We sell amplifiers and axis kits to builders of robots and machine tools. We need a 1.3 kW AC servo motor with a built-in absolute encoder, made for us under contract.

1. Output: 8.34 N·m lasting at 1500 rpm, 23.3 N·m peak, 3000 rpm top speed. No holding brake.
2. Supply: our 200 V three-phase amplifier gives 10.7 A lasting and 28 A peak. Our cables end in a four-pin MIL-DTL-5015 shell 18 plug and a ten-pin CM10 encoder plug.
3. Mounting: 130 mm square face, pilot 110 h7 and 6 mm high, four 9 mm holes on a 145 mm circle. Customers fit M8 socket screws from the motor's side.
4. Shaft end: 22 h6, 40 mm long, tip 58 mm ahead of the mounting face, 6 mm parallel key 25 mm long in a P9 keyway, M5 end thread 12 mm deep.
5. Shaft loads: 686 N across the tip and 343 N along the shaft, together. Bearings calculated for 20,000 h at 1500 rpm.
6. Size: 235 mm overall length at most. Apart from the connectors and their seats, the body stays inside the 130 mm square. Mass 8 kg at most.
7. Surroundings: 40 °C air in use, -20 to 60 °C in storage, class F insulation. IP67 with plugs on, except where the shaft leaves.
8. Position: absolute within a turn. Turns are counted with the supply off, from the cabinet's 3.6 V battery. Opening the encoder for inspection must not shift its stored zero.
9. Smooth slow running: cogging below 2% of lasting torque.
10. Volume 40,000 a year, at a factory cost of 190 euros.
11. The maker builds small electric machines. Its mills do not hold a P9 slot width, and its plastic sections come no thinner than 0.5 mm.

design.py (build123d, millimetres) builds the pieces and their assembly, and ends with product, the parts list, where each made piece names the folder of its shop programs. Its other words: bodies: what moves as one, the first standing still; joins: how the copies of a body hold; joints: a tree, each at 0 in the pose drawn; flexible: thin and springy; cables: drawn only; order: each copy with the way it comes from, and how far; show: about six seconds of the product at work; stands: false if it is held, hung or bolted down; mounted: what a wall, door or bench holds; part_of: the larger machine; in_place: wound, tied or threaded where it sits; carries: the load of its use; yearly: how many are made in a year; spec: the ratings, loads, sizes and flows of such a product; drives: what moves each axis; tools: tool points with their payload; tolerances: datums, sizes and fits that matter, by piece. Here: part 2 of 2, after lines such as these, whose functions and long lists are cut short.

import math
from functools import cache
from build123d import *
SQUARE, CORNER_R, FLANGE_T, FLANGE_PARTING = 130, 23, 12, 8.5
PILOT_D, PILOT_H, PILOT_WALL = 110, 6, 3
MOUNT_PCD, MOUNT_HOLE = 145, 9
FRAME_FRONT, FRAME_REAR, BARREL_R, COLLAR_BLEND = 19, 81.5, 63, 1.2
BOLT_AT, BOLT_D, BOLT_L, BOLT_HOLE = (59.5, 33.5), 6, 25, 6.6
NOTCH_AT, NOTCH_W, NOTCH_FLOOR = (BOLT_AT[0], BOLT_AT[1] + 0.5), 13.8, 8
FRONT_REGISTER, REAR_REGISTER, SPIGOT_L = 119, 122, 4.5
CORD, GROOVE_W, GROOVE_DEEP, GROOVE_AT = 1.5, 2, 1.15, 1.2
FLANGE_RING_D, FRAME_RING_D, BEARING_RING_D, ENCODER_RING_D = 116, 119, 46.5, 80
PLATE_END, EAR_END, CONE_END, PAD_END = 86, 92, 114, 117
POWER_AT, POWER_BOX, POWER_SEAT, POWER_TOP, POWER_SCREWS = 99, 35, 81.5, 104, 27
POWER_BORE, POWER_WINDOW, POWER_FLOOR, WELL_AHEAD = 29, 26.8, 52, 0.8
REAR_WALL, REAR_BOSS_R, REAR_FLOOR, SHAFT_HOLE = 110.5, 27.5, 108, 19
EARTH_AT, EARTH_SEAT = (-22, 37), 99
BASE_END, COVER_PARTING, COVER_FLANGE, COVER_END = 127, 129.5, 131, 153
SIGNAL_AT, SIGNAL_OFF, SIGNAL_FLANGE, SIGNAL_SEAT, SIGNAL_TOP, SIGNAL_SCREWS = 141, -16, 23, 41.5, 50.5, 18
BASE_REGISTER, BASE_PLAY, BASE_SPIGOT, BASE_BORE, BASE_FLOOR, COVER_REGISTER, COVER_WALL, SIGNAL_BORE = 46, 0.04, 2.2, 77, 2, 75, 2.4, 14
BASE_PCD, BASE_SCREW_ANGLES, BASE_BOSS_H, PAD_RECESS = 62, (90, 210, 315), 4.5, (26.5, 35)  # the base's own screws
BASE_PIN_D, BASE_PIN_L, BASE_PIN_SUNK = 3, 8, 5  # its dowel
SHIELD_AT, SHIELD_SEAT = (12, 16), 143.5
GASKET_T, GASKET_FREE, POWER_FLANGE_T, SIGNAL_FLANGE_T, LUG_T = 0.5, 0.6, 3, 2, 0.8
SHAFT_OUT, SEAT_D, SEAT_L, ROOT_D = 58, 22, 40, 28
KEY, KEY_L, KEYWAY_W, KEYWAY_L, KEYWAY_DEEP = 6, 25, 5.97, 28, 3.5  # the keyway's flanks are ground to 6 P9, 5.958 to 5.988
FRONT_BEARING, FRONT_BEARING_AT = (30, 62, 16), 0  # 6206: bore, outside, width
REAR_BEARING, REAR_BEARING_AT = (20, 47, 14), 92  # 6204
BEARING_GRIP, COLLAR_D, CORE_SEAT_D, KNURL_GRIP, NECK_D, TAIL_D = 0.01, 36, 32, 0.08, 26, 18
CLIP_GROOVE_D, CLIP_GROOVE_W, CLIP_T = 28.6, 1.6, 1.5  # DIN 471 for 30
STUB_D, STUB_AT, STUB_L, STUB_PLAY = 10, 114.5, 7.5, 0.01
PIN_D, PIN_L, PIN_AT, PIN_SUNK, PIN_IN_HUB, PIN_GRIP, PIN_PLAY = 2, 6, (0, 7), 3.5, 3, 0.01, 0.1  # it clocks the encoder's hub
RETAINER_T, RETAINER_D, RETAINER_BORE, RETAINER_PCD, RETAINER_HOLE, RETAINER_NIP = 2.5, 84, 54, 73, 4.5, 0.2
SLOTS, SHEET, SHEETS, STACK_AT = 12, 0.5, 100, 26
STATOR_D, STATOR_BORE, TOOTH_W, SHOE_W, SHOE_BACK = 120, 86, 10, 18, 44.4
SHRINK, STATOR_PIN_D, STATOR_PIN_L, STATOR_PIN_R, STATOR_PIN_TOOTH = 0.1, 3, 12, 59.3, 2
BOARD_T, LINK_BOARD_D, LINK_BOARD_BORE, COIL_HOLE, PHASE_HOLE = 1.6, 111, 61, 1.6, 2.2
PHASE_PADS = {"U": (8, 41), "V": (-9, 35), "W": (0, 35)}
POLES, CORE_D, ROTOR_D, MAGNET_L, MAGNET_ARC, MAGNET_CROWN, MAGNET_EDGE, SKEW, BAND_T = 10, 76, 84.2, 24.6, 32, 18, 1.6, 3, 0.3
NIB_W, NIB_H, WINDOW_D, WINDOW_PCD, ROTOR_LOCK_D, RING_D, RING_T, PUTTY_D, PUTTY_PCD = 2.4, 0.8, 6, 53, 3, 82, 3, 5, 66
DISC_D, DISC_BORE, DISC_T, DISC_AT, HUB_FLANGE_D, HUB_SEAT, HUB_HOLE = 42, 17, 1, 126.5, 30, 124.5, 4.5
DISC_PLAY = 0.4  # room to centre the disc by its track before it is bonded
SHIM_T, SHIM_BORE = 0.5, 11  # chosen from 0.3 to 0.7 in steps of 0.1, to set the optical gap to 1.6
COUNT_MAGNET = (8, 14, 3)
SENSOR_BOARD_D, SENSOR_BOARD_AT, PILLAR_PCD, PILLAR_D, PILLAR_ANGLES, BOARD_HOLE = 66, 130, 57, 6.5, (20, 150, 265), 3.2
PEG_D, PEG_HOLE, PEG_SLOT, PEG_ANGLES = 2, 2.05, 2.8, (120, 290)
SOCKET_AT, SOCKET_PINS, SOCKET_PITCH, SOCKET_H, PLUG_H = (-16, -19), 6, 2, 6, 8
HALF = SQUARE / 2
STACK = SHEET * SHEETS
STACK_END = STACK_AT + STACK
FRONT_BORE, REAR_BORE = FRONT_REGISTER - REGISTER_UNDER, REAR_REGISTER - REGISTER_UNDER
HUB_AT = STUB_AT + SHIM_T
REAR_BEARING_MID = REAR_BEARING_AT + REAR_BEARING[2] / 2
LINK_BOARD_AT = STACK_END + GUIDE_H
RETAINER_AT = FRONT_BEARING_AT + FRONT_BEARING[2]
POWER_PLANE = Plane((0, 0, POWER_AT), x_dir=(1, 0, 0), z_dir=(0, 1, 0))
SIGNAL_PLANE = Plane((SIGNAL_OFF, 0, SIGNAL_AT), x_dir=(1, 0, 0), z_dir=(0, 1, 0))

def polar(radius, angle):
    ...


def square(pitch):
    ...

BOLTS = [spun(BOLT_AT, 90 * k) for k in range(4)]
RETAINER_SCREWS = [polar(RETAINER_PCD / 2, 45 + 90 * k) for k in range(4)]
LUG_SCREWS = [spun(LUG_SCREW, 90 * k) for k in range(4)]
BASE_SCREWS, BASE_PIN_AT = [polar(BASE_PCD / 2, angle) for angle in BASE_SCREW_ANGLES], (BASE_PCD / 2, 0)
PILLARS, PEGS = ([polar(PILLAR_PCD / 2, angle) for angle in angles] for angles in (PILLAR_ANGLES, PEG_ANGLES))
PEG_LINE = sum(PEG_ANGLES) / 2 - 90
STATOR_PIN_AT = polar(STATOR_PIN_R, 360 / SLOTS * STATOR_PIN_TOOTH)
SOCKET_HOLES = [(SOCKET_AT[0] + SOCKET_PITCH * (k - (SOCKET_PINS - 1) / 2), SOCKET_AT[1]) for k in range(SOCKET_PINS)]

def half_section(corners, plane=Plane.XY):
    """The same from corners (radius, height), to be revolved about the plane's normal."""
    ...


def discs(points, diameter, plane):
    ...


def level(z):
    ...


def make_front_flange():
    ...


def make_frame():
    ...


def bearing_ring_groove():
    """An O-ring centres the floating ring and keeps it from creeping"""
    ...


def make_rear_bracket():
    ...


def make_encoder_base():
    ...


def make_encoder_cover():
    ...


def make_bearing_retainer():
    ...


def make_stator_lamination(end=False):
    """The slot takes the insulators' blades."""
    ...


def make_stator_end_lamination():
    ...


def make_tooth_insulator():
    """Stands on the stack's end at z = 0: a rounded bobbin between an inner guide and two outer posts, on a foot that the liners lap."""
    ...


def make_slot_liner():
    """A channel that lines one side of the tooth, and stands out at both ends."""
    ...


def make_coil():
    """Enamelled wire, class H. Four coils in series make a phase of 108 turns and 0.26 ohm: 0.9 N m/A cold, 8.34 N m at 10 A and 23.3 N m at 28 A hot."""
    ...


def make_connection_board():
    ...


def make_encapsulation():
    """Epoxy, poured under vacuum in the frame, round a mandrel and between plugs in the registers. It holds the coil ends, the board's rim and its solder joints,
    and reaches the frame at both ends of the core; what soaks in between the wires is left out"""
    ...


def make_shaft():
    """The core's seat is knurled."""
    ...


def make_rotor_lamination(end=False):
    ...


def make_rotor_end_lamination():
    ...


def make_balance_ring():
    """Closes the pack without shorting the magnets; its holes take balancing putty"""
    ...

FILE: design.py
def make_magnet():
    """An arc that thins toward its edges, for a flux near a sine wave. Magnetised on the finished rotor, north and south in turn"""
    inner, edge, crown = CORE_D / 2 + 0.03, MAGNET_ARC / 2, MAGNET_CROWN / 2
    with BuildPart() as magnet:
        with BuildSketch():
            with BuildLine():
                ThreePointArc(polar(inner, -edge), (inner, 0), polar(inner, edge))
                ThreePointArc(polar(ROTOR_D / 2, -crown), (ROTOR_D / 2, 0), polar(ROTOR_D / 2, crown))
                for side in (1, -1):
                    TangentArc(polar(ROTOR_D / 2, side * crown), polar(inner + MAGNET_EDGE, side * edge), tangent=polar(1, side * (crown + 90)))
                    Line(polar(inner + MAGNET_EDGE, side * edge), polar(inner, side * edge))
            make_face()
        extrude(amount=MAGNET_L / 2, both=True)
    return magnet.part


def make_ring(bore, outside, height):
    """The magnet band, the code disc, the turn-count magnet and the safety washers."""
    with BuildPart() as ring:
        with BuildSketch():
            Circle(outside / 2)
            Circle(bore / 2, mode=Mode.SUBTRACT)
        extrude(amount=height)
    return ring.part


# Encoder

def hub_outside():
    boss, top = (DISC_BORE - DISC_PLAY) / 2, DISC_AT + DISC_T
    return [(boss - 0.3, top), (boss, top - 0.3), (boss, DISC_AT), (HUB_FLANGE_D / 2 - 0.3, DISC_AT), (HUB_FLANGE_D / 2, DISC_AT - 0.3), (HUB_FLANGE_D / 2, DISC_AT - 2)]


def hub_skirt():
    return [(TAIL_D / 2 - 0.3, HUB_AT), (TAIL_D / 2, HUB_AT + 0.3), (TAIL_D / 2, DISC_AT - 2, 1), (HUB_FLANGE_D / 2, DISC_AT - 2)]


def hub_bore():
    return [(STUB_D / 2 + 0.4, HUB_AT), (STUB_D / 2, HUB_AT + 0.4), (STUB_D / 2, STUB_AT + STUB_L + 0.5), (HUB_HOLE / 2, STUB_AT + STUB_L + 0.5)]


def hub_pocket():
    r, top = COUNT_MAGNET[1] / 2 + 0.05, DISC_AT + DISC_T
    return [(r + 0.3, top), (r, top - 0.3), (r, HUB_SEAT), (HUB_HOLE / 2, HUB_SEAT)]


def make_encoder_hub():
    with BuildPart() as hub:
        revolve(half_section([*hub_outside()[:-1], *hub_skirt()[::-1], *hub_bore(), *hub_pocket()[::-1]]), Axis.Z)
        extrude(discs([PIN_AT], PIN_D + PIN_PLAY, level(HUB_AT)), PIN_IN_HUB, mode=Mode.SUBTRACT)
    return hub.part


def shim_bore():
    """It clears the stub's fillet and the pin."""
    with BuildSketch() as bore:
        Circle(SHIM_BORE / 2)
        SlotCenterPoint((0, 0), PIN_AT, PIN_D + 2 * PIN_PLAY)
    return bore.sketch


def make_hub_shim():
    with BuildPart() as shim:
        with BuildSketch():
            Circle(TAIL_D / 2)
            add(shim_bore(), mode=Mode.SUBTRACT)
        extrude(amount=SHIM_T)
    return shim.part


def make_encoder_board():
    with BuildPart() as board:
        with BuildSketch():
            Circle(SENSOR_BOARD_D / 2)
            with Locations(*PILLARS):
                Circle(BOARD_HOLE / 2, mode=Mode.SUBTRACT)
            with Locations(PEGS[0]):
                Circle(PEG_HOLE / 2, mode=Mode.SUBTRACT)
            with Locations(PEGS[1]):
                SlotOverall(PEG_SLOT, PEG_HOLE, rotation=PEG_LINE, mode=Mode.SUBTRACT)
            with Locations(*SOCKET_HOLES):
                Circle(0.375, mode=Mode.SUBTRACT)
        extrude(amount=BOARD_T)
    return board.part


def make_encoder_socket():
    """JST PH, upright; the window in one wall keys the plug."""
    span = SOCKET_PITCH * (SOCKET_PINS - 1)
    with BuildPart() as socket:
        with Locations((0, -0.55)):
            Box(span + 3.9, 4.5, SOCKET_H, align=(Align.CENTER, Align.CENTER, Align.MIN))
        with Locations((0, -0.55, 1.2)):
            Box(span + 2.9, 3.5, SOCKET_H, align=(Align.CENTER, Align.CENTER, Align.MIN), mode=Mode.SUBTRACT)
        with Locations((0, 1.5, 1.2)):
            Box(span - 1, 1, SOCKET_H, align=(Align.CENTER, Align.CENTER, Align.MIN), mode=Mode.SUBTRACT)
        with GridLocations(SOCKET_PITCH, 0, SOCKET_PINS, 1):
            Cylinder(0.3, 3, align=(Align.CENTER, Align.CENTER, Align.MAX))
    return socket.part


def make_encoder_plug():
    span = SOCKET_PITCH * (SOCKET_PINS - 1)
    with BuildPart() as plug:
        with Locations((0, -0.55, 1.2)):
            Box(span + 2.92, 3.52, PLUG_H - 1.2, align=(Align.CENTER, Align.CENTER, Align.MIN))
        with Locations((0, 1.4, 1.2)):
            Box(span - 1.2, 0.6, PLUG_H - 1.2, align=(Align.CENTER, Align.CENTER, Align.MIN))
        with Locations((0, -0.55, PLUG_H)):
            Box(span + 3.8, 4.5, 1, align=(Align.CENTER, Align.CENTER, Align.MAX))
    return plug.part


# Receptacles and caps; z = 0 is the underside of the flange

POWER_PINS = {"U": (3.5, 3.5), "V": (3.5, -3.5), "W": (-3.5, -3.5), "earth": (-3.5, 3.5)}
SIGNAL_PINS = [(x, y) for y, row in ((-2.4, (-2.4, 0, 2.4)), (0, (-3.6, -1.2, 1.2, 3.6)), (2.4, (-2.4, 0, 2.4))) for x in row]
POWER_CUPS, SIGNAL_CUPS, POWER_THREAD, SIGNAL_BARREL = 14, 8, 28.6, 15


def receptacle_flange(side, pitch, hole, bore=0):
    with BuildSketch() as flange:
        RectangleRounded(side, side, (side - pitch) / 2 - 0.5)
        with Locations(*square(pitch)):
            Circle(hole / 2, mode=Mode.SUBTRACT)
        if bore:
            Circle(bore / 2, mode=Mode.SUBTRACT)
    return flange.sketch


def make_gasket(side, pitch, hole, bore):
    """At its free thickness; the screws squeeze it by a sixth."""
    with BuildPart() as gasket:
        extrude(receptacle_flange(side, pitch, hole, bore), GASKET_FREE)
    return gasket.part


def make_power_receptacle():
    """MIL-DTL-5015 shell 18, insert 18-10, thread 1 1/8-18 UNEF."""
    top, crest, pitch = POWER_TOP - POWER_SEAT - GASKET_T, POWER_THREAD / 2, 25.4 / 18
    thread = [corner for k in range(10) for corner in ((crest - 0.7, top - k * pitch), (crest, top - (k + 0.5) * pitch))]
    with BuildPart() as receptacle:
        extrude(receptacle_flange(POWER_BOX, POWER_SCREWS, 3.2), POWER_FLANGE_T)
        revolve(half_section([(0, -8), (12.5, -8), (12.5, 1), (crest - 0.7, 1), (crest - 0.7, top - 10 * pitch), *thread[::-1], (12, top), (12, 7), (0, 7)]), Axis.Z)
        with Locations((0, 11.5, 7)):  # polarising key
            Box(2.2, 2, top - 8, align=(Align.CENTER, Align.CENTER, Align.MIN))
        with Locations(*POWER_PINS.values()):
            Cylinder(1.2, top - 4, align=(Align.CENTER, Align.CENTER, Align.MIN))
            Cylinder(1.8, POWER_CUPS, align=(Align.CENTER, Align.CENTER, Align.MAX))
    return receptacle.part


def make_encoder_receptacle():
    """CM10 type, ten pins."""
    top, r = SIGNAL_TOP - SIGNAL_SEAT - GASKET_T, SIGNAL_BARREL / 2
    with BuildPart() as receptacle:
        extrude(receptacle_flange(SIGNAL_FLANGE, SIGNAL_SCREWS, 2.7), SIGNAL_FLANGE_T)
        revolve(half_section([(0, -5), (6.2, -5), (6.2, 1), (r, 1), (r, top - 0.4), (r - 0.4, top), (6, top), (6, 2.5), (0, 2.5)]), Axis.Z)
        with Locations((0, 5.8, 2.5)):  # polarising key
            Box(1.5, 1.2, top - 3, align=(Align.CENTER, Align.CENTER, Align.MIN))
        with Locations(*SIGNAL_PINS):
            Cylinder(0.5, top - 1.5, align=(Align.CENTER, Align.CENTER, Align.MIN))
            Cylinder(0.7, SIGNAL_CUPS, align=(Align.CENTER, Align.CENTER, Align.MAX))
    return receptacle.part


def make_cap(bore, wall, straight, dome):
    """A dipped vinyl cap, with the drip at its crown."""
    r = bore / 2 + wall
    with BuildPart() as cap:
        with BuildSketch(Plane.XZ):
            with BuildLine():
                Polyline((0, straight + dome - wall), (0, straight + dome + 1))
                Spline((0, straight + dome + 1), (0.2 * r, straight + dome), (0.65 * r, straight + 0.78 * dome), (r, straight), tangents=((1, 0), (0, -1)))
                Polyline((r, straight), (r, 0), (r - wall, 0), (r - wall, straight + 0.25 * dome))
                Spline((r - wall, straight + 0.25 * dome), (0.62 * r, straight + 0.78 * dome - wall / 2), (0, straight + dome - wall), tangents=((0, 1), (-1, 0)))
            make_face()
        revolve(axis=Axis.Z)
    return cap.part


# Shipping wrap on the shaft

def wrap_outline(grown):
    """A band drawn tight round the shaft and its key."""
    r, top = SEAT_D / 2, SEAT_D / 2 - KEYWAY_DEEP + KEY
    touch = math.degrees(math.atan2(top, KEY / 2) - math.acos(r / math.hypot(KEY / 2, top)))
    with BuildSketch() as hull:
        Circle(r)
        Polygon(polar(r, touch), (KEY / 2, top), (-KEY / 2, top), polar(r, 180 - touch), align=None)
        offset(amount=grown)
    return hull.sketch


def wrapped(grown):
    """What the film encloses: the seat with its key, and a funnel up to the root."""
    seat, root, tip, key_end, shoulder = SEAT_D / 2 + grown, ROOT_D / 2 + grown, 0.5 - SHAFT_OUT, KEYWAY_L - SHAFT_OUT, SEAT_L - SHAFT_OUT
    with BuildPart() as room:
        extrude(level(tip) * wrap_outline(grown), KEYWAY_L + 5)
        revolve(half_section([(0, tip), (seat + 0.3, tip), (root + 0.2, key_end - KEY_L), (root + 0.2, key_end - 0.5), (seat + 0.05, key_end + 5), (0, key_end + 5)]), Axis.Z, mode=Mode.INTERSECT)
        revolve(half_section([(0, key_end + 4), (seat + 0.1, key_end + 4), (root, shoulder), (root, shoulder + 8), (0, shoulder + 8)]), Axis.Z)
    return room.part


def make_shaft_film():
    with BuildPart() as film:
        add(wrapped(0.15))
        add(wrapped(0.01), mode=Mode.SUBTRACT)
    return film.part


def make_rubber_band():
    """Wound three times round, each turn a little askew."""
    with BuildPart() as turns:
        for at, tilt in ((-2.6, -3), (0, 5), (2.6, 0)):
            with Locations(Location((0, 0, at), (tilt + 4, 0, 0))):
                Box(2 * SEAT_D, 2 * SEAT_D, 2.4)
        extrude(wrap_outline(1.2), 10, both=True, mode=Mode.INTERSECT)
        extrude(wrap_outline(0.15), 10, both=True, mode=Mode.SUBTRACT)
    return turns.part


# Standard parts

def make_bearing_ring(sizes, outer):
    """The outer ring carries balls, cage and seals."""
    bore, outside, width = sizes[0] / 2, sizes[1] / 2, sizes[2]
    land, seal = bore + 0.32 * (outside - bore), outside - 0.24 * (outside - bore)
    if outer:
        half = [(land + 0.3, 0.4), (seal, 0.4), (seal, 0), (outside - 0.8, 0), (outside, 0.8)]
    else:
        half = [(bore, 0.8), (bore + 0.8, 0), (land, 0)]
    with BuildPart() as ring:
        revolve(half_section([*half, *[(r, width - z) for r, z in half[::-1]]]), Axis.Z)
        with Locations((0, 0, width / 2)):  # the track of the balls
            Torus((bore + outside) / 2, 0.3 * (outside - bore) + (0 if outer else 0.02), mode=Mode.ADD if outer else Mode.SUBTRACT)
    return ring.part


def make_wave_washer():
    """Four waves, 3.8 high when free and 2 as fitted; drawn 0.1 into the bearing."""
    bore, outside, sheet, waves = 39, 46.6, 0.46, 4
    height = REAR_FLOOR - REAR_BEARING_AT - REAR_BEARING[2] + 0.1
    with BuildPart() as washer:
        for wave in range(2 * waves):
            for k in range(7):
                angle = (wave + k / 6) * 180 / waves
                rise = height / 2 + (height - sheet) / 2 * math.cos(math.radians(waves * angle))
                with BuildSketch(Plane((*polar((bore + outside) / 4, angle), rise), x_dir=(*polar(1, angle), 0), z_dir=(*polar(1, angle - 90), 0))):
                    Rectangle((outside - bore) / 2, sheet)
            loft()
    return washer.part


def make_circlip():
    """DIN 471, 30 x 1.5."""
    r = CLIP_GROOVE_D / 2
    with BuildPart() as clip:
        with BuildSketch():
            with Locations((0, -0.8)):
                Circle(r + 2.7)
            with Locations((-3.4, r + 2.2), (3.4, r + 2.2)):
                Circle(2.6)
                Circle(1, mode=Mode.SUBTRACT)
            Circle(r, mode=Mode.SUBTRACT)
            Rectangle(2, 2 * r, align=(Align.CENTER, Align.MIN), mode=Mode.SUBTRACT)
        extrude(amount=CLIP_T)
    return clip.part


def make_key():
    """DIN 6885 form A, h9, along z."""
    with BuildPart() as key:
        with BuildSketch(Plane((0, 0, 0), x_dir=(0, 0, 1), z_dir=(0, 1, 0))):
            SlotOverall(KEY_L, KEY)
        extrude(amount=KEY)
    return key.part


def make_pin(d, length):
    with BuildPart() as pin:
        Cylinder(d / 2, length, align=(Align.CENTER, Align.CENTER, Align.MIN))
        chamfer(pin.edges().filter_by(GeomType.CIRCLE), 0.2)
    return pin.part


def make_o_ring(bore):
    with BuildPart() as ring:
        Torus(bore / 2 + CORD / 2, CORD / 2)
    return ring.part


def make_cap_screw(d, length, head, key):
    """The head has a straight knurl under its rounded edge."""
    with BuildPart() as screw:
        revolve(half_section([(0, -length), (0.4 * d, -length), (d / 2, 0.1 * d - length), (d / 2, 0), (head / 2, 0), (head / 2, d, 0.15 * d), (0, d)]), Axis.Z)
        with BuildSketch(level(0.1 * d)):
            with PolarLocations(head / 2, round(3.6 * head)):
                RegularPolygon(0.18, 4)
        extrude(amount=0.65 * d, mode=Mode.SUBTRACT)
        with BuildSketch(level(d)):
            RegularPolygon(key / 2, 6, major_radius=False)
        extrude(amount=-0.55 * d, mode=Mode.SUBTRACT)
    return screw.part


def make_pan_screw(d, length, head, height):
    with BuildPart() as screw:
        revolve(half_section([(0, -length), (0.38 * d, -length), (d / 2, 0.12 * d - length), (d / 2, 0), (head / 2, 0), (head / 2, 0.75 * height, 0.45 * height), (0.25 * head, height), (0, height)]), Axis.Z)
        with BuildSketch(level(height)):
            Rectangle(0.55 * head, 0.13 * head)
            Rectangle(0.13 * head, 0.55 * head)
        extrude(amount=-0.6 * height, mode=Mode.SUBTRACT)
    return screw.part


def make_spring_washer(bore, outside, thickness):
    """DIN 7980, pressed flat."""
    with BuildPart() as washer:
        with BuildSketch():
            Circle(outside / 2)
            Circle(bore / 2, mode=Mode.SUBTRACT)
            Rectangle(outside, 0.3, align=(Align.MIN, Align.CENTER), mode=Mode.SUBTRACT)
        extrude(amount=thickness)
    return washer.part


def make_ring_lug(hole, wire, reach):
    """A crimp terminal; its barrel ends at x = reach."""
    with BuildPart() as lug:
        with BuildSketch():
            Circle(hole * 0.9)
            Rectangle(reach, wire, align=(Align.MIN, Align.CENTER))
            Circle(hole / 2, mode=Mode.SUBTRACT)
        extrude(amount=LUG_T)
        with Locations(Location((reach, 0, wire / 2 + 0.6), (0, 90, 0))):
            Cylinder(wire / 2 + 0.5, 0.4 * reach, align=(Align.CENTER, Align.CENTER, Align.MAX))
    return lug.part


# Places

MOTOR = Location(Plane((0, 0, HALF), x_dir=(0, 1, 0), z_dir=(1, 0, 0)))  # the axis lies along x, the shaft points to -x
BOLT_WASHER, EARTH_WASHER, SMALL_WASHER = (6.4, 10, 0.7), (4.1, 7, 1.2), (3.1, 5.6, 1)
EARTH_LUG, EARTH_WAY, SHIELD_LUG, SHIELD_WAY = (4.3, 2.4, 12), 245, (2.7, 1, 9), 180
POWER_FACE, SIGNAL_FACE = POWER_SEAT + GASKET_T, SIGNAL_SEAT + GASKET_T
TEETH = [MOTOR * Rot(0, 0, 360 / SLOTS * k) * Pos(0, 0, STACK_AT + STACK / 2) for k in range(SLOTS)]
ENDS = (Rot(0, 0, 0), Rot(180, 0, 0))
PACKS = (MOTOR * Pos(0, 0, STACK_AT), MOTOR * Pos(0, 0, STACK_END) * Rot(0, 180, 0))
PACK_SHEETS = SHEETS // len(PACKS)
MAGNET_ANGLES = [[360 / POLES * k + SKEW * (row - 0.5) for k in range(POLES)] for row in (0, 1)]


def at(z, point=(0, 0), angle=0):
    return MOTOR * Pos(*point, z) * Rot(0, 0, angle)


def facing_front(z, point=(0, 0), angle=0):
    return at(z, point, angle) * Rot(180, 0, 0)


def on(plane, height, point=(0, 0)):
    return MOTOR * Location(plane) * Pos(*point, height)


if __name__ == "__main__":
    stator_sheet, rotor_sheet, coil = make_stator_lamination(), make_rotor_lamination(), make_coil()
    stator_end_sheet, rotor_end_sheet = make_stator_end_lamination(), make_rotor_end_lamination()
    insulator, liner, magnet, balance_ring, rubber_band = make_tooth_insulator(), make_slot_liner(), make_magnet(), make_balance_ring(), make_rubber_band()
    encoder_ring = make_o_ring(ENCODER_RING_D)
    bolt, bolt_washer = make_cap_screw(BOLT_D, BOLT_L, 10, 5), make_ring(*BOLT_WASHER)
    cover_screw, small_washer = make_cap_screw(3, 20, 5.5, 2.5), make_spring_washer(*SMALL_WASHER)
    pan_m4, pan_m3, pan_m25, board_screw = make_pan_screw(4, 10, 8, 3.1), make_pan_screw(3, 10, 5.6, 2.4), make_pan_screw(2.5, 6, 5, 2.1), make_pan_screw(2.9, 9.5, 5.6, 2.4)
    assembly = Compound(children=[
        at(0) * make_front_flange(),  # Front flange-1
        at(0) * make_frame(),  # Frame-1
        at(0) * make_rear_bracket(),  # Rear bracket-1
        at(0) * make_encoder_base(),  # Encoder base-1
        at(0) * make_encoder_cover(),  # Encoder cover-1
        *[tooth * Pos(0, 0, SHEET * k - STACK / 2) * stator_sheet for tooth in TEETH for k in range(SHEETS - 1)],  # Stator lamination
        *[tooth * Pos(0, 0, STACK / 2 - SHEET) * stator_end_sheet for tooth in TEETH],  # Stator end lamination
        at(STACK_END - STATOR_PIN_L, STATOR_PIN_AT) * make_pin(STATOR_PIN_D, STATOR_PIN_L),  # Stator pin-1
        *[tooth * end * liner for tooth in TEETH for end in ENDS],  # Slot liner
        *[tooth * end * Pos(0, 0, STACK / 2) * insulator for tooth in TEETH for end in ENDS],  # Tooth insulator
        *[tooth * coil for tooth in TEETH],  # Stator coil
        at(LINK_BOARD_AT) * make_connection_board(),  # Connection board-1
        TEETH[0] * make_encapsulation(),  # Stator encapsulation-1
        at(0) * make_shaft(),  # Shaft-1
        *[pack * Pos(0, 0, SHEET * k) * rotor_sheet for pack in PACKS for k in range(PACK_SHEETS - 1)],  # Rotor lamination
        *[pack * Pos(0, 0, STACK / 2 - SHEET) * rotor_end_sheet for pack in PACKS],  # Rotor end lamination
        *[at(z) * balance_ring for z in (STACK_AT - RING_T, STACK_END)],  # Balance ring
        *[at(STACK_AT + (row + 0.5) * STACK / 2, angle=angle) * magnet for row in (0, 1) for angle in MAGNET_ANGLES[row]],  # Rotor magnet
        at(STACK_AT) * make_ring(ROTOR_D, ROTOR_D + 2 * BAND_T, STACK),  # Rotor band-1
        at(KEYWAY_L - KEY_L / 2 - SHAFT_OUT, (0, SEAT_D / 2 - KEYWAY_DEEP)) * make_key(),  # Key-1
        at(FRONT_BEARING_AT) * make_bearing_ring(FRONT_BEARING, True),  # Front bearing outer ring-1
        at(FRONT_BEARING_AT) * make_bearing_ring(FRONT_BEARING, False),  # Front bearing inner ring-1
        at(REAR_BEARING_AT) * make_bearing_ring(REAR_BEARING, True),  # Rear bearing outer ring-1
        at(REAR_BEARING_AT) * make_bearing_ring(REAR_BEARING, False),  # Rear bearing inner ring-1
        at(FRONT_BEARING_AT - CLIP_T) * make_circlip(),  # Circlip-1
        at(RETAINER_AT) * make_bearing_retainer(),  # Bearing retainer-1
        *[at(RETAINER_AT + RETAINER_T, point) * pan_m4 for point in RETAINER_SCREWS],  # Retainer screw, thread lock
        at(REAR_BEARING_AT + REAR_BEARING[2] - 0.1) * make_wave_washer(),  # Wave washer-1
        at(FRAME_FRONT + GROOVE_AT + GROOVE_W / 2) * make_o_ring(FLANGE_RING_D),  # Flange O-ring-1
        at(FRAME_REAR - GROOVE_AT - GROOVE_W / 2) * make_o_ring(FRAME_RING_D),  # Frame O-ring-1
        at(REAR_BEARING_MID) * make_o_ring(BEARING_RING_D),  # Bearing O-ring-1
        *[facing_front(NOTCH_FLOOR, point) * bolt_washer for point in BOLTS],  # Frame spring washer
        *[at(EAR_END, point) * bolt_washer for point in BOLTS],  # Frame spring washer
        *[facing_front(NOTCH_FLOOR - BOLT_WASHER[2], point) * bolt for point in BOLTS],  # Frame screw
        *[at(EAR_END + BOLT_WASHER[2], point) * bolt for point in BOLTS],  # Frame screw
        facing_front(EARTH_SEAT, EARTH_AT, EARTH_WAY) * make_ring_lug(*EARTH_LUG),  # Earth lug-1
        facing_front(EARTH_SEAT - LUG_T, EARTH_AT) * make_spring_washer(*EARTH_WASHER),  # Earth spring washer-1
        facing_front(EARTH_SEAT - LUG_T - EARTH_WASHER[2], EARTH_AT) * pan_m4,  # Earth screw-1
        on(POWER_PLANE, POWER_SEAT) * make_gasket(POWER_BOX, POWER_SCREWS, 3.2, 26),  # Power gasket-1
        on(POWER_PLANE, POWER_FACE) * make_power_receptacle(),  # Power receptacle-1
        *[on(POWER_PLANE, POWER_FACE + POWER_FLANGE_T, point) * small_washer for point in square(POWER_SCREWS)],  # Small spring washer
        *[on(POWER_PLANE, POWER_FACE + POWER_FLANGE_T + SMALL_WASHER[2], point) * pan_m3 for point in square(POWER_SCREWS)],  # Power receptacle screw
        on(POWER_PLANE, POWER_FACE + POWER_FLANGE_T) * make_cap(POWER_THREAD - 0.6, 1.55, 15.5, 10.5),  # Power cap-1
        *[at(z) * encoder_ring for z in (PAD_END + GROOVE_DEEP / 2, BASE_END - GROOVE_DEEP / 2)],  # Encoder O-ring
        at(PAD_END - BASE_PIN_SUNK, BASE_PIN_AT) * make_pin(BASE_PIN_D, BASE_PIN_L),  # Base pin-1
        *[at(PAD_END + BASE_BOSS_H, point) * pan_m3 for point in BASE_SCREWS],  # Base screw, thread lock
        at(STUB_AT - PIN_SUNK, PIN_AT) * make_pin(PIN_D, PIN_L),  # Hub pin-1
        at(STUB_AT) * make_hub_shim(),  # Hub shim-1
        at(0) * make_encoder_hub(),  # Encoder hub-1
        at(DISC_AT) * make_ring(DISC_BORE, DISC_D, DISC_T),  # Code disc-1
        at(HUB_SEAT) * make_ring(*COUNT_MAGNET),  # Turn-count magnet-1
        at(HUB_SEAT) * make_cap_screw(4, 10, 7, 3),  # Hub screw, thread lock-1
        at(SENSOR_BOARD_AT) * make_encoder_board(),  # Encoder board-1
        at(SENSOR_BOARD_AT + BOARD_T, SOCKET_AT) * make_encoder_socket(),  # Encoder socket-1
        at(SENSOR_BOARD_AT + BOARD_T, SOCKET_AT) * make_encoder_plug(),  # Encoder plug-1
        *[at(SENSOR_BOARD_AT + BOARD_T, point) * board_screw for point in PILLARS],  # Board screw
        *[at(COVER_FLANGE, point) * small_washer for point in LUG_SCREWS],  # Small spring washer
        *[at(COVER_FLANGE + SMALL_WASHER[2], point) * cover_screw for point in LUG_SCREWS],  # Cover screw
        facing_front(SHIELD_SEAT, SHIELD_AT, SHIELD_WAY) * make_ring_lug(*SHIELD_LUG),  # Shield lug-1
        facing_front(SHIELD_SEAT - LUG_T, SHIELD_AT) * pan_m25,  # Shield screw, thread lock-1
        on(SIGNAL_PLANE, SIGNAL_SEAT) * make_gasket(SIGNAL_FLANGE, SIGNAL_SCREWS, 2.7, 13),  # Encoder gasket-1
        on(SIGNAL_PLANE, SIGNAL_FACE) * make_encoder_receptacle(),  # Encoder receptacle-1
        *[on(SIGNAL_PLANE, SIGNAL_FACE + SIGNAL_FLANGE_T, point) * pan_m25 for point in square(SIGNAL_SCREWS)],  # Encoder receptacle screw, thread lock
        on(SIGNAL_PLANE, SIGNAL_FACE + SIGNAL_FLANGE_T) * make_cap(SIGNAL_BARREL - 0.4, 1.05, 5.5, 5.5),  # Encoder cap-1
        at(0) * make_shaft_film(),  # Shaft film-1
        *[at(z) * rubber_band for z in (-50, -39.5)],  # Rubber band
    ])


REAR, FRONT, UP = [1, 0, 0], [-1, 0, 0], [0, 0, 1]
LEAD_BEND, LOOP_R, LOOP_AT = 7.5, 37, 42  # the power leads' bend radius, and where their loops turn back


def world(x, y, z):
    return [round(z, 2), round(x, 2), round(y + HALF, 2)]


def lead(d, colour, *points):
    """A wire through points (x, y, z, way), given about the motor's axis."""
    return {"d": d, "finish": colour + " plastic", "through": [["stator", world(x, y, z), [way[2], way[0], way[1]]] for x, y, z, way in points]}


def heading(angle):
    return *polar(1, angle), 0


def u_turn(x, y, z, angle, side):
    """Half a circle from a point and its heading; side 1 turns to the left."""
    (dx, dy), (ahead_x, ahead_y) = polar(LEAD_BEND, angle + 90 * side), polar(LEAD_BEND, angle)
    return (x, y, z, heading(angle)), (x + dx + ahead_x, y + dy + ahead_y, z, heading(angle + 90 * side)), (x + 2 * dx, y + 2 * dy, z, heading(angle + 180))


def into_well(contact, z, side):
    """From the right (side 1) or the left of the well up to a contact's solder cup."""
    x, y = POWER_PINS[contact]
    return ((x + side * LEAD_BEND, POWER_FLOOR - 3, z, (-side, 0, 0)), (x, POWER_FLOOR - 3 + LEAD_BEND, z, heading(90)), (x, POWER_FACE - POWER_CUPS, POWER_AT - y, heading(90)))


def phase_lead(phase, colour, tier):
    """Each lies in a loop, one above the other, so that the receptacle is soldered outside its well."""
    (x, y), top = PHASE_PADS[phase], LINK_BOARD_AT + BOARD_T
    z = top + LEAD_BEND + 2.6 * tier
    turn = polar(LOOP_R, LOOP_AT)
    way = math.degrees(math.atan2(turn[1] - y, turn[0] - x))
    dx, dy = polar(z - top, way)
    return lead(2.3, colour, (x, y, top, (0, 0, 1)), (x + dx, y + dy, z, heading(way)), *u_turn(*turn, z, LOOP_AT - 90, 1), *into_well(phase, z, 1))


def earth_lead():
    x, y = polar(EARTH_LUG[2], EARTH_WAY)
    return lead(2.3, "green", *u_turn(EARTH_AT[0] + x, EARTH_AT[1] + y, EARTH_SEAT - 1.8, EARTH_WAY, -1), *into_well("earth", POWER_AT - POWER_PINS["earth"][1], -1))


def signal_lead(contact, pin, colour):
    """It bows aside, so that the cover is swung open to reach the plug."""
    (x, y), (cup_x, cup_y), top = SOCKET_HOLES[contact - 1], SIGNAL_PINS[pin - 1], SENSOR_BOARD_AT + BOARD_T + PLUG_H
    z = top + 5 + 1.2 * (contact % 2)
    return lead(1, colour, (x, y - 0.55, top, (0, 0, 1)), (x, y + 5, z, heading(90)), (x + 20, 4, z, heading(90)), (SIGNAL_OFF + cup_x, 27, SIGNAL_AT - cup_y, heading(90)),
                (SIGNAL_OFF + cup_x, SIGNAL_FACE - SIGNAL_CUPS, SIGNAL_AT - cup_y, heading(90)))


def shield_lead():
    (cup_x, cup_y), end = SIGNAL_PINS[9], SHIELD_AT[0] - SHIELD_LUG[2]
    return lead(1, "green", (end, SHIELD_AT[1], SHIELD_SEAT - 1.1, (-1, 0, 0)), (SIGNAL_OFF + cup_x, SIGNAL_FACE - SIGNAL_CUPS, SIGNAL_AT - cup_y, (0, 1, 0)))


def copies(piece, count, first=1):
    return [f"{piece}-{k}" for k in range(first, first + count)]


def put(names, way, travel, **more):
    return {"put": [names] if isinstance(names, str) else names, "from": way, "travel": travel, **more}


def stack(tooth):
    return [*copies("Stator lamination", SHEETS - 1, 1 + tooth * (SHEETS - 1)), f"Stator end lamination-{tooth + 1}"]


def rotor_pack(row):
    return [*copies("Rotor lamination", PACK_SHEETS - 1, 1 + row * (PACK_SHEETS - 1)), f"Rotor end lamination-{row + 1}"]


def stacked_in_die(name, sheets, way):
    """Each stroke of the press locks one sheet onto the last, so that only whole packs are handled."""
    return {"group": name, "steps": [{"put": sheets[:1]}, *[put(sheet, way, 2) for sheet in sheets[1:]]]}

def interlocks(sheets):
    return [[a, b, "press"] for a, b in zip(sheets, sheets[1:])]


def outward(angle):
    return [0, *polar(1, angle)]


def pole_steps(tooth):
    angle, (left, right), (rear, front) = 360 / SLOTS * tooth, copies("Slot liner", 2, 1 + 2 * tooth), copies("Tooth insulator", 2, 1 + 2 * tooth)
    return [{"put": [f"@stator pack {tooth + 1}"]}, put(left, outward(angle + 90), 12), put(right, outward(angle - 90), 12),
            put(rear, REAR, 6), put(front, FRONT, 6), {"put": [f"Stator coil-{tooth + 1}"], "in_place": "wound"}]


def pole_joins(tooth):
    sheets, liners, (rear, front) = stack(tooth), copies("Slot liner", 2, 1 + 2 * tooth), copies("Tooth insulator", 2, 1 + 2 * tooth)
    coil = f"Stator coil-{tooth + 1}"
    return [*interlocks(sheets), [rear, sheets[-1], "glue"], [front, sheets[0], "glue"],
            *[[liner, sheets[SHEETS // 2], "glue"] for liner in liners], [coil, rear, "linked"], [coil, front, "linked"], [coil, "Connection board-1", "solder"], [rear, "Stator encapsulation-1", "glue"]]


def fit(diameter, z, size, **more):
    """A round face about the axis."""
    return {"at": [diameter / 2, 0, z], "size": size, **more}


def plane(radius, z, place):
    return {"at": [radius, 0, z], "place": place}


def spigot_fits(face, way, register):
    """The lands on both sides of the O-ring, and the groove's floor."""
    lands = [fit(register, face + way * height, "js6", position=0.03) for height in (GROOVE_AT / 2, GROOVE_AT + GROOVE_W + 0.4)]
    return [*lands, fit(register - 2 * GROOVE_DEEP, face + way * (GROOVE_AT + GROOVE_W / 2), "js8")]


ROTOR_SHEETS, MAGNETS = [*rotor_pack(0), *rotor_pack(1)], copies("Rotor magnet", 2 * POLES)
PAINT = "#141216 paint"

product = {
    "name": "AC servo motor, 1.3 kW, with absolute encoder",
    "yearly": 40000,
    "pieces": {
        "Front flange": {"folder": "front_flange", "material": "aluminium A356", "finish": PAINT, "inside": "aluminium"},
        "Frame": {"folder": "frame", "material": "aluminium 6063-T6", "finish": PAINT},
        "Rear bracket": {"folder": "rear_bracket", "material": "aluminium A380", "finish": PAINT},
        "Encoder base": {"folder": "encoder_base", "material": "PPS-GF40", "finish": "#1a1b24 plastic"},
        "Encoder cover": {"folder": "encoder_cover", "material": "aluminium A380", "finish": PAINT},
        "Stator lamination": {"folder": "stator_lamination", "material": "electrical steel M400-50A", "finish": "steel"},
        "Stator end lamination": {"folder": "stator_end_lamination", "material": "electrical steel M400-50A", "finish": "steel"},
        "Slot liner": {"folder": "slot_liner", "material": "PPSU", "finish": "white plastic"},
        "Tooth insulator": {"folder": "tooth_insulator", "material": "PPS-GF40", "finish": "black plastic"},
        "Stator coil": {"folder": "stator_coil", "material": "copper", "finish": "copper"},
        "Connection board": {"folder": "connection_board", "material": "FR4", "finish": "green plastic"},
        "Shaft": {"folder": "shaft", "material": "steel C45", "finish": "steel"},
        "Rotor lamination": {"folder": "rotor_lamination", "material": "electrical steel M400-50A", "finish": "steel"},
        "Rotor end lamination": {"folder": "rotor_end_lamination", "material": "electrical steel M400-50A", "finish": "steel"},
        "Balance ring": {"folder": "balance_ring", "material": "stainless steel 304", "finish": "stainless steel"},
        "Bearing retainer": {"folder": "bearing_retainer", "material": "structural steel S355", "finish": "zinc steel"},
        "Encoder hub": {"folder": "encoder_hub", "material": "aluminium 6061-T6", "finish": "aluminium"},
        "Hub shim": {"folder": "hub_shim", "material": "stainless steel 304", "finish": "stainless steel"},
        "Encoder board": {"folder": "encoder_board", "material": "FR4", "finish": "green plastic"},
        "Stator encapsulation": {"bought": "epoxy potting resin, class F", "material": "epoxy resin", "finish": "clear", "grams": 50},
        "Stator pin": {"bought": f"ISO2338 {STATOR_PIN_D}x{STATOR_PIN_L}"},
        "Rotor magnet": {"bought": "sintered NdFeB arc magnet N45SH, 32 degrees x 4.1 x 24.6, nickel plated", "material": "NdFeB", "finish": "nickel", "grams": 15.2},
        "Rotor band": {"bought": "glass-fibre and epoxy banding tape 0.3, class F", "material": "glass fibre", "finish": "#c9b777 plastic", "grams": 8},
        "Key": {"bought": "parallel key DIN 6885 A 6 x 6 x 25", "material": "steel C45", "finish": "steel", "grams": 6.7},
        # Both bearings have C3 clearance: the journals' grip and the rotor's heat take up a normal one.
        "Front bearing outer ring": {"bought": "ball bearing 6206-2RZ/C3, 30 x 62 x 16", "material": "bearing steel 100Cr6", "finish": "steel", "grams": 140},
        "Front bearing inner ring": {"bought": "ball bearing 6206-2RZ/C3, 30 x 62 x 16", "material": "bearing steel 100Cr6", "finish": "steel", "grams": 60},
        "Rear bearing outer ring": {"bought": "ball bearing 6204-2RZ/C3, 20 x 47 x 14", "material": "bearing steel 100Cr6", "finish": "steel", "grams": 78},
        "Rear bearing inner ring": {"bought": "ball bearing 6204-2RZ/C3, 20 x 47 x 14", "material": "bearing steel 100Cr6", "finish": "steel", "grams": 30},
        "Circlip": {"bought": "circlip DIN 471 30 x 1.5", "material": "spring steel", "finish": "blackened steel", "grams": 3.3, "flexible": True},
        "Wave washer": {"bought": "bearing preload wave washer 39 x 46.6 x 0.46, four waves, free height 3.8, 130 N at 2", "material": "spring steel", "finish": "blackened steel", "grams": 1.9, "flexible": True},
        "Retainer screw, thread lock": {"bought": "ISO7045 M4x10"},
        "Flange O-ring": {"bought": f"ORING {FLANGE_RING_D}x{CORD}", "material": "rubber NBR"},
        "Frame O-ring": {"bought": f"ORING {FRAME_RING_D}x{CORD}", "material": "rubber NBR"},
        "Bearing O-ring": {"bought": f"ORING {BEARING_RING_D}x{CORD}", "material": "rubber NBR"},
        "Encoder O-ring": {"bought": f"ORING {ENCODER_RING_D}x{CORD}", "material": "rubber NBR"},
        "Frame screw": {"bought": f"ISO4762 M{BOLT_D}x{BOLT_L}", "finish": "zinc steel"},
        "Frame spring washer": {"bought": "serrated conical safety lock washer S6, 6.4 x 10 x 0.7", "material": "spring steel", "finish": "zinc steel", "grams": 0.25},
        "Small spring washer": {"bought": "spring lock washer DIN 7980 M3", "material": "spring steel", "finish": "zinc steel", "grams": 0.1},
        "Earth lug": {"bought": "crimp ring terminal M4, 2 mm2", "material": "copper", "finish": "tin", "grams": 0.7},
        "Earth spring washer": {"bought": "spring lock washer DIN 7980 M4", "material": "spring steel", "finish": "zinc steel", "grams": 0.2},
        "Earth screw": {"bought": "ISO7045 M4x10"},
        "Power gasket": {"bought": "flange gasket for shell 18 receptacle", "material": "rubber NBR", "finish": "black rubber", "grams": 0.5},
        "Power receptacle": {"bought": "power receptacle connector CE05-2A18-10PD, 4 pins, 250 V, 23 A a pin, 40 A peak", "material": "aluminium", "finish": "#19181b paint", "grams": 32},
        "Power receptacle screw": {"bought": "ISO7045 M3x10", "finish": "zinc steel"},
        "Power cap": {"bought": "vinyl shipping cap 28.5", "material": "TPE", "finish": "#08080a plastic", "grams": 3.2},
        "Code disc": {"bought": "reflective glass encoder code disc 42 x 17 x 1, absolute", "material": "glass", "finish": "chrome", "grams": 3},
        "Turn-count magnet": {"bought": "NdFeB ring magnet 14 x 8 x 3, magnetised across", "material": "NdFeB", "finish": "nickel", "grams": 2.3},
        "Hub pin": {"bought": f"ISO2338 {PIN_D}x{PIN_L}"},
        "Base pin": {"bought": f"ISO2338 {BASE_PIN_D}x{BASE_PIN_L}"},
        "Base screw, thread lock": {"bought": "ISO7045 M3x10", "finish": "zinc steel"},
        "Hub screw, thread lock": {"bought": "ISO4762 M4x10"},
        "Encoder socket": {"bought": "JST PH header B6B-PH-K, 6 pins", "material": "PA6", "finish": "white plastic", "grams": 0.3},
        "Encoder plug": {"bought": "JST PH plug PHR-6 with crimp contacts", "material": "PA6", "finish": "white plastic", "grams": 0.4},
        "Board screw": {"bought": "TAPPING 2.9x9.5"},
        "Cover screw": {"bought": "ISO4762 M3x20", "finish": "zinc steel"},
        "Shield lug": {"bought": "crimp ring terminal M2.5, 0.3 mm2", "material": "copper", "finish": "tin", "grams": 0.2},
        "Shield screw, thread lock": {"bought": "ISO7045 M2.5x6"},
        "Encoder gasket": {"bought": "flange gasket for CM10 receptacle", "material": "rubber NBR", "finish": "black rubber", "grams": 0.2},
        "Encoder receptacle": {"bought": "encoder receptacle connector CM10-R10P-D, 10 pins", "material": "zinc", "finish": "#19181b paint", "grams": 12},
        "Encoder receptacle screw, thread lock": {"bought": "ISO7045 M2.5x6", "finish": "zinc steel"},
        "Encoder cap": {"bought": "vinyl shipping cap 15", "material": "TPE", "finish": "#08080a plastic", "grams": 0.5},
        "Shaft film": {"bought": "rust-inhibiting wrapping film", "material": "LDPE", "finish": "clear", "grams": 0.4, "flexible": True},
        "Rubber band": {"bought": "rubber band 2.4 x 1", "material": "rubber NR", "finish": "#e8920c rubber", "grams": 0.5},
    },
    "bodies": {
        "stator": ["Front flange-1"],
        "rotor": ["Shaft-1", *ROTOR_SHEETS, *MAGNETS, *copies("Balance ring", 2), "Rotor band-1", "Key-1", "Front bearing inner ring-1", "Rear bearing inner ring-1", "Circlip-1",
                  "Encoder hub-1", "Hub shim-1", "Code disc-1", "Turn-count magnet-1", "Hub pin-1", "Hub screw, thread lock-1", "Shaft film-1", *copies("Rubber band", 2)],
    },
    "joins": [
        *[join for tooth in range(SLOTS) for join in pole_joins(tooth)],
        [stack(0)[SHEETS // 2], "Frame-1", "press"],
        ["Stator encapsulation-1", "Frame-1", "glue"], ["Base pin-1", "Rear bracket-1", "press"], *interlocks(rotor_pack(0)), *interlocks(rotor_pack(1)),
        *[[piece, "Shaft-1", "press"] for piece in (*ROTOR_SHEETS, *copies("Balance ring", 2), "Key-1", "Hub pin-1", "Front bearing inner ring-1", "Rear bearing inner ring-1")],
        *[[magnet, ROTOR_SHEETS[SHEETS // 4 + k // POLES * SHEETS // 2], "glue"] for k, magnet in enumerate(MAGNETS)],
        *[["Rotor band-1", magnet, "glue"] for magnet in MAGNETS],
        ["Circlip-1", "Shaft-1", "snap"],
        ["Code disc-1", "Encoder hub-1", "glue"], ["Turn-count magnet-1", "Encoder hub-1", "glue"],  # elastic adhesive
        ["Encoder socket-1", "Encoder board-1", "solder"], ["Encoder plug-1", "Encoder socket-1", "press"],
        ["Power cap-1", "Power receptacle-1", "press"], ["Encoder cap-1", "Encoder receptacle-1", "press"],
        ["Shaft film-1", "Shaft-1", "linked"], *[[band, "Shaft film-1", "tie"] for band in copies("Rubber band", 2)],
    ],
    "joints": [{"name": "shaft", "type": "hinge", "on": "stator", "moves": "rotor", "at": world(0, 0, 0), "axis": FRONT}],
    "drives": [{"joint": "shaft", "by": ["Stator coil-1", "Rotor magnet-1"], "rated": 8.34, "peak": 23.3, "speed": 18000, "brake": False}],
    "tools": [{"on": "Shaft-1", "at": world(0, 0, -SHAFT_OUT), "payload_kg": 70}],
    # Supply, all from the amplifier in the cabinet, which also holds the safe torque off that cuts the motor's current:
    #   200 V three-phase, 10.7 A lasting and 28 A peak: power pins A, B, C, three leads of 2 mm2, connection board, coils in star.
    #   Earth: power pin D, a lead of 2 mm2, the lug on the rear bracket.
    #   5 V, 0.15 A: encoder pins 4 and 9, plug contacts 1 and 2, the encoder board's regulators.
    #   3.6 V battery, 20 uA: encoder pins 6 and 5, plug contacts 3 and 4, the turn counter.
    #   RS-485 pair: encoder pins 1 and 2, plug contacts 5 and 6. Shield: encoder pin 10, the lug in the cover.
    "cables": [
        phase_lead("U", "red", 0), phase_lead("V", "white", 2), phase_lead("W", "blue", 1), earth_lead(),
        signal_lead(1, 4, "red"), signal_lead(2, 9, "black"), signal_lead(3, 6, "orange"), signal_lead(4, 5, "yellow"), signal_lead(5, 1, "blue"), signal_lead(6, 2, "white"), shield_lead(),
    ],
    "order": [
        *[stacked_in_die(f"stator pack {tooth + 1}", stack(tooth), REAR) for tooth in range(SLOTS)],
        stacked_in_die("rotor pack 1", rotor_pack(0), REAR), stacked_in_die("rotor pack 2", rotor_pack(1), FRONT),
        *[{"group": f"pole {tooth + 1}", "steps": pole_steps(tooth)} for tooth in range(SLOTS)],
        {"group": "stator ring", "steps": [{"put": ["@pole 1"]}, *[put(f"@pole {tooth}", REAR, 80) for tooth in range(2, SLOTS + 1)], put("Stator pin-1", REAR, 30)]},
        # The ring is soldered and potted only after the frame has closed on it
        {"group": "wound frame", "steps": [{"put": ["Frame-1"]}, put("@stator ring", REAR, 75), put("Connection board-1", REAR, 10), {"put": ["Stator encapsulation-1"], "in_place": "poured"}]},
        {"group": "rotor", "steps": [
            {"put": ["Shaft-1"]}, put("Hub pin-1", REAR, 12), *[put(piece, REAR, 105) for piece in ("Balance ring-1", "@rotor pack 1", "@rotor pack 2")],
            *[put(magnet, outward(angle), 10) for magnet, angle in zip(MAGNETS, MAGNET_ANGLES[0] + MAGNET_ANGLES[1])], put("Balance ring-2", REAR, 50), {"put": ["Rotor band-1"], "in_place": "wound"},
            # Once the band is cured: the bare drive end stands on the anvil, and a sleeve presses on the inner ring alone
            put(["Rear bearing outer ring-1", "Rear bearing inner ring-1"], REAR, 32)]},
        {"group": "end shield", "steps": [{"put": ["Rear bracket-1"]}, put("Base pin-1", REAR, 8), put("Frame O-ring-1", FRONT, 8), put("Bearing O-ring-1", FRONT, 25),
                                          put("Earth lug-1", FRONT, 25), put("Earth spring washer-1", FRONT, 25), put("Earth screw-1", FRONT, 35)]},
        # The hub turns on a mandrel under a camera, and the disc is nudged until its track runs true within 0.005; then the adhesive is cured
        {"group": "encoder rotor", "steps": [{"put": ["Encoder hub-1"]}, put("Code disc-1", REAR, 5), put("Turn-count magnet-1", REAR, 6)]},
        {"group": "encoder card", "steps": [{"put": ["Encoder board-1"]}, put("Encoder socket-1", REAR, 6)]},
        {"group": "cover", "steps": [
            {"put": ["Encoder cover-1"]}, put("Encoder gasket-1", UP, 5), put("Encoder receptacle-1", UP, 12), put(copies("Encoder receptacle screw, thread lock", 4), UP, 14),
            put("Shield lug-1", FRONT, 20), put("Shield screw, thread lock-1", FRONT, 25)]},
        {"put": ["Front flange-1"]},
        put(["Front bearing outer ring-1", "Front bearing inner ring-1"], REAR, 26), put("Bearing retainer-1", REAR, 10), put(copies("Retainer screw, thread lock", 4), REAR, 18),
        # A tube through the seal's seat backs the front bearing's inner ring, and the ram bears on the shaft's rear end
        put("Flange O-ring-1", REAR, 8), put("@rotor", REAR, 85), put("Circlip-1", FRONT, 60),
        put("@wound frame", REAR, 110), put(copies("Frame spring washer", 4), FRONT, 12), put(copies("Frame screw", 4), FRONT, 35),
        put("Wave washer-1", REAR, 20), put("@end shield", REAR, 48), put(copies("Frame spring washer", 4, 5), REAR, 28), put(copies("Frame screw", 4, 5), REAR, 50),
        put("Power gasket-1", UP, 5), put("Power receptacle-1", UP, 18), put(copies("Small spring washer", 4), UP, 22), put(copies("Power receptacle screw", 4), UP, 30),
        put("Encoder O-ring-1", REAR, 8), put("Encoder base-1", REAR, 10), put(copies("Base screw, thread lock", 3), REAR, 22),
        # The shaft's shoulder is gauged from the pillars' tops, and the shim chosen to suit
        put("Hub shim-1", REAR, 20), put("@encoder rotor", REAR, 20), put("Hub screw, thread lock-1", REAR, 18), put("@encoder card", REAR, 6), put(copies("Board screw", 3), REAR, 12),
        # The zero is stored and one turn is calibrated against a reference encoder; nothing that follows moves the sensors
        put("Encoder O-ring-2", REAR, 15), put("Encoder plug-1", REAR, 8), put("@cover", REAR, 16),
        put(copies("Small spring washer", 4, 5), REAR, 25), put(copies("Cover screw", 4), REAR, 45),
        put("Key-1", UP, 6), {"put": ["Shaft film-1"], "in_place": "wound"}, {"put": copies("Rubber band", 2), "in_place": "wound"}, put("Power cap-1", UP, 22), put("Encoder cap-1", UP, 10),
    ],
    "show": [{"move": {"shaft": 90}, "seconds": 1}, {"move": {"shaft": -90}, "seconds": 1}, {"move": {"shaft": 1080}, "seconds": 3, "steady": True}, {"move": {"shaft": 720}, "seconds": 1}],
    "stands": False,
    "mounted": ["Front flange-1"],
    "part_of": "servo axis of a robot or machine tool, fed by its amplifier through a breaker",
    # The lengths from the front bearing to disc and board add up to 0.25 either way at the worst, which the hub's shim takes up.
    # The frame's bores are gauged before it is shrunk on. Its registers then hold both bearings in line, and the shaft square to the mounting face.
    "tolerances": {
        "Front flange": {"general": "ISO 2768-mK", "datums": [[PILOT_D / 2 + 5, 0, 0], [PILOT_D / 2, 0, -PILOT_H / 2]],
                         "features": [fit(PILOT_D, -PILOT_H / 2, "h7"), fit(FRONT_BEARING[1], RETAINER_AT / 2, "H7", position=0.03, ra=1.6), *spigot_fits(FRAME_FRONT, 1, FRONT_REGISTER),
                                      plane(FRONT_BEARING[1] / 2 - 2, FRONT_BEARING_AT, 0.02), plane(RETAINER_PCD / 2 - 3, RETAINER_AT - RETAINER_NIP, 0.02), plane(BARREL_R - 1, FRAME_FRONT, 0.03)]},
        "Frame": {"general": "ISO 2768-mK", "datums": [[BARREL_R - 0.8, 0, FRAME_REAR], [STATOR_D / 2, 0, STACK_AT + STACK / 2]],
                  "features": [fit(STATOR_D, STACK_AT + STACK / 2, "JS7"), fit(FRONT_BORE, FRAME_FRONT + SPIGOT_L, "H7", position=0.03, ra=1.6),
                               fit(REAR_BORE, FRAME_REAR - SPIGOT_L / 2, "H7", position=0.03, ra=1.6), plane(BARREL_R - 1, FRAME_FRONT, 0.03), plane(STATOR_D / 2 - 0.25, STACK_AT, 0.05)]},
        "Rear bracket": {"general": "ISO 2768-mK", "datums": [[BARREL_R - 1, 0, FRAME_REAR], [REAR_REGISTER / 2, 0, FRAME_REAR - GROOVE_AT / 2]],
                         "features": [*spigot_fits(FRAME_REAR, -1, REAR_REGISTER), *[fit(REAR_BEARING[1], REAR_BEARING_MID + side * 2 * GROOVE_W, "H6", position=0.03, ra=1.6) for side in (1, -1)],
                                      fit(2 * bearing_ring_groove()[0], REAR_BEARING_MID, "JS9"), fit(BASE_REGISTER, PAD_END - 1.5, "H7", position=0.04),
                                      plane(REAR_BEARING[1] / 2 - 2, REAR_FLOOR, 0.05), plane(ENCODER_RING_D / 2, PAD_END, 0.03), {"at": [*BASE_PIN_AT, PAD_END - 2], "size": [-0.008, 0.004], "position": 0.1}]},
        "Encoder base": {"general": "ISO 2768-mK", "datums": [[BASE_BORE / 2 - 2, 0, PAD_END], [(BASE_REGISTER - BASE_PLAY) / 2, 0, PAD_END - 1]],
                         "features": [fit(BASE_REGISTER - BASE_PLAY, PAD_END - 1, "h8"), *[{"at": [x + 2.2, y, SENSOR_BOARD_AT], "place": 0.08} for x, y in PILLARS],
                                      *[{"at": [x + PEG_D / 2, y, SENSOR_BOARD_AT + BOARD_T / 2], "size": [-0.06, 0.04], "position": 0.2} for x, y in PEGS]]},
        "Encoder hub": {"general": "ISO 2768-fH", "datums": [[TAIL_D / 2 - 2, 0, HUB_AT], [STUB_D / 2, 0, HUB_AT + 3]],
                        "features": [fit(STUB_D, HUB_AT + 3, "H6"), plane(HUB_FLANGE_D / 2 - 3, DISC_AT, 0.02)]},
        "Shaft": {"general": "ISO 2768-mK", "datums": [[COLLAR_D / 2 - 1, 0, RETAINER_AT], [FRONT_BEARING[0] / 2, 0, RETAINER_AT / 2]],
                  "features": [fit(SEAT_D, SEAT_L / 2 - SHAFT_OUT, "h6", position=0.02, ra=0.8), fit(FRONT_BEARING[0] + BEARING_GRIP, RETAINER_AT / 2, "js5", ra=0.8),
                               fit(REAR_BEARING[0] + BEARING_GRIP, REAR_BEARING_MID, "js5", position=0.01, ra=0.8), fit(CORE_SEAT_D + KNURL_GRIP, STACK_AT + STACK / 2, "js8", position=0.03),
                               fit(STUB_D - STUB_PLAY, STUB_AT + STUB_L / 2, "h5", position=0.015), plane(TAIL_D / 2 - 2, STUB_AT, 0.04), plane(NECK_D / 2 - 1.5, REAR_BEARING_AT, 0.05),
                               *[{"at": [side * KEYWAY_W / 2, SEAT_D / 2 - KEYWAY_DEEP / 2, KEYWAY_L / 2 - SHAFT_OUT], "place": 0.006} for side in (1, -1)]]},
        "Balance ring": {"general": "ISO 2768-mK", "features": [fit(CORE_SEAT_D, RING_T / 2, "JS8")]},  # broached: the knurl grips by 0.04 to 0.12
        # The laminations come from ground carbide dies. A blank grows as its die wears, so the stator's band lies mostly above the size as drawn.
        **{sheet: {"general": "ISO 2768-fH", "features": [{"at": [*polar((STATOR_D + SHRINK) / 2, 5), SHEET / 2], "size": [-0.02, 0.09]}]} for sheet in ("Stator lamination", "Stator end lamination")},
        # A hole shrinks as its punch wears, so the rotor's lies mostly below: the knurl grips by 0.04 to 0.15, and the tab carries the torque with it.
        **{sheet: {"general": "ISO 2768-fH", "features": [fit(CORE_SEAT_D, SHEET / 2, [-0.05, 0.02])]} for sheet in ("Rotor lamination", "Rotor end lamination")},
    },
    "carries": [{"on": ["Shaft-1"], "newtons": 686}],
    # IP67 holds with the plugs on, and not at the shaft's opening: this version has no oil seal
    "spec": {
        "grams": 7100, "size": [SHAFT_OUT + COVER_END, SQUARE, None], "volts": 200, "watts": 1460, "ip": 67, "rpm": 3000, "celsius": [-20, 60], "ambient": 40,
        "mates": [["Front flange-1", f"PCD {MOUNT_PCD}"], ["Shaft-1", "M5"]],
        "loads": [{"on": "Shaft-1", "newtons": 686, "way": [0, 0, -1], "at": world(0, 0, -SHAFT_OUT)}, {"on": "Shaft-1", "newtons": 343, "way": REAR, "at": world(0, 0, -SHAFT_OUT)},
                  {"joint": "shaft", "newton_metres": 23.3}],
    },
}
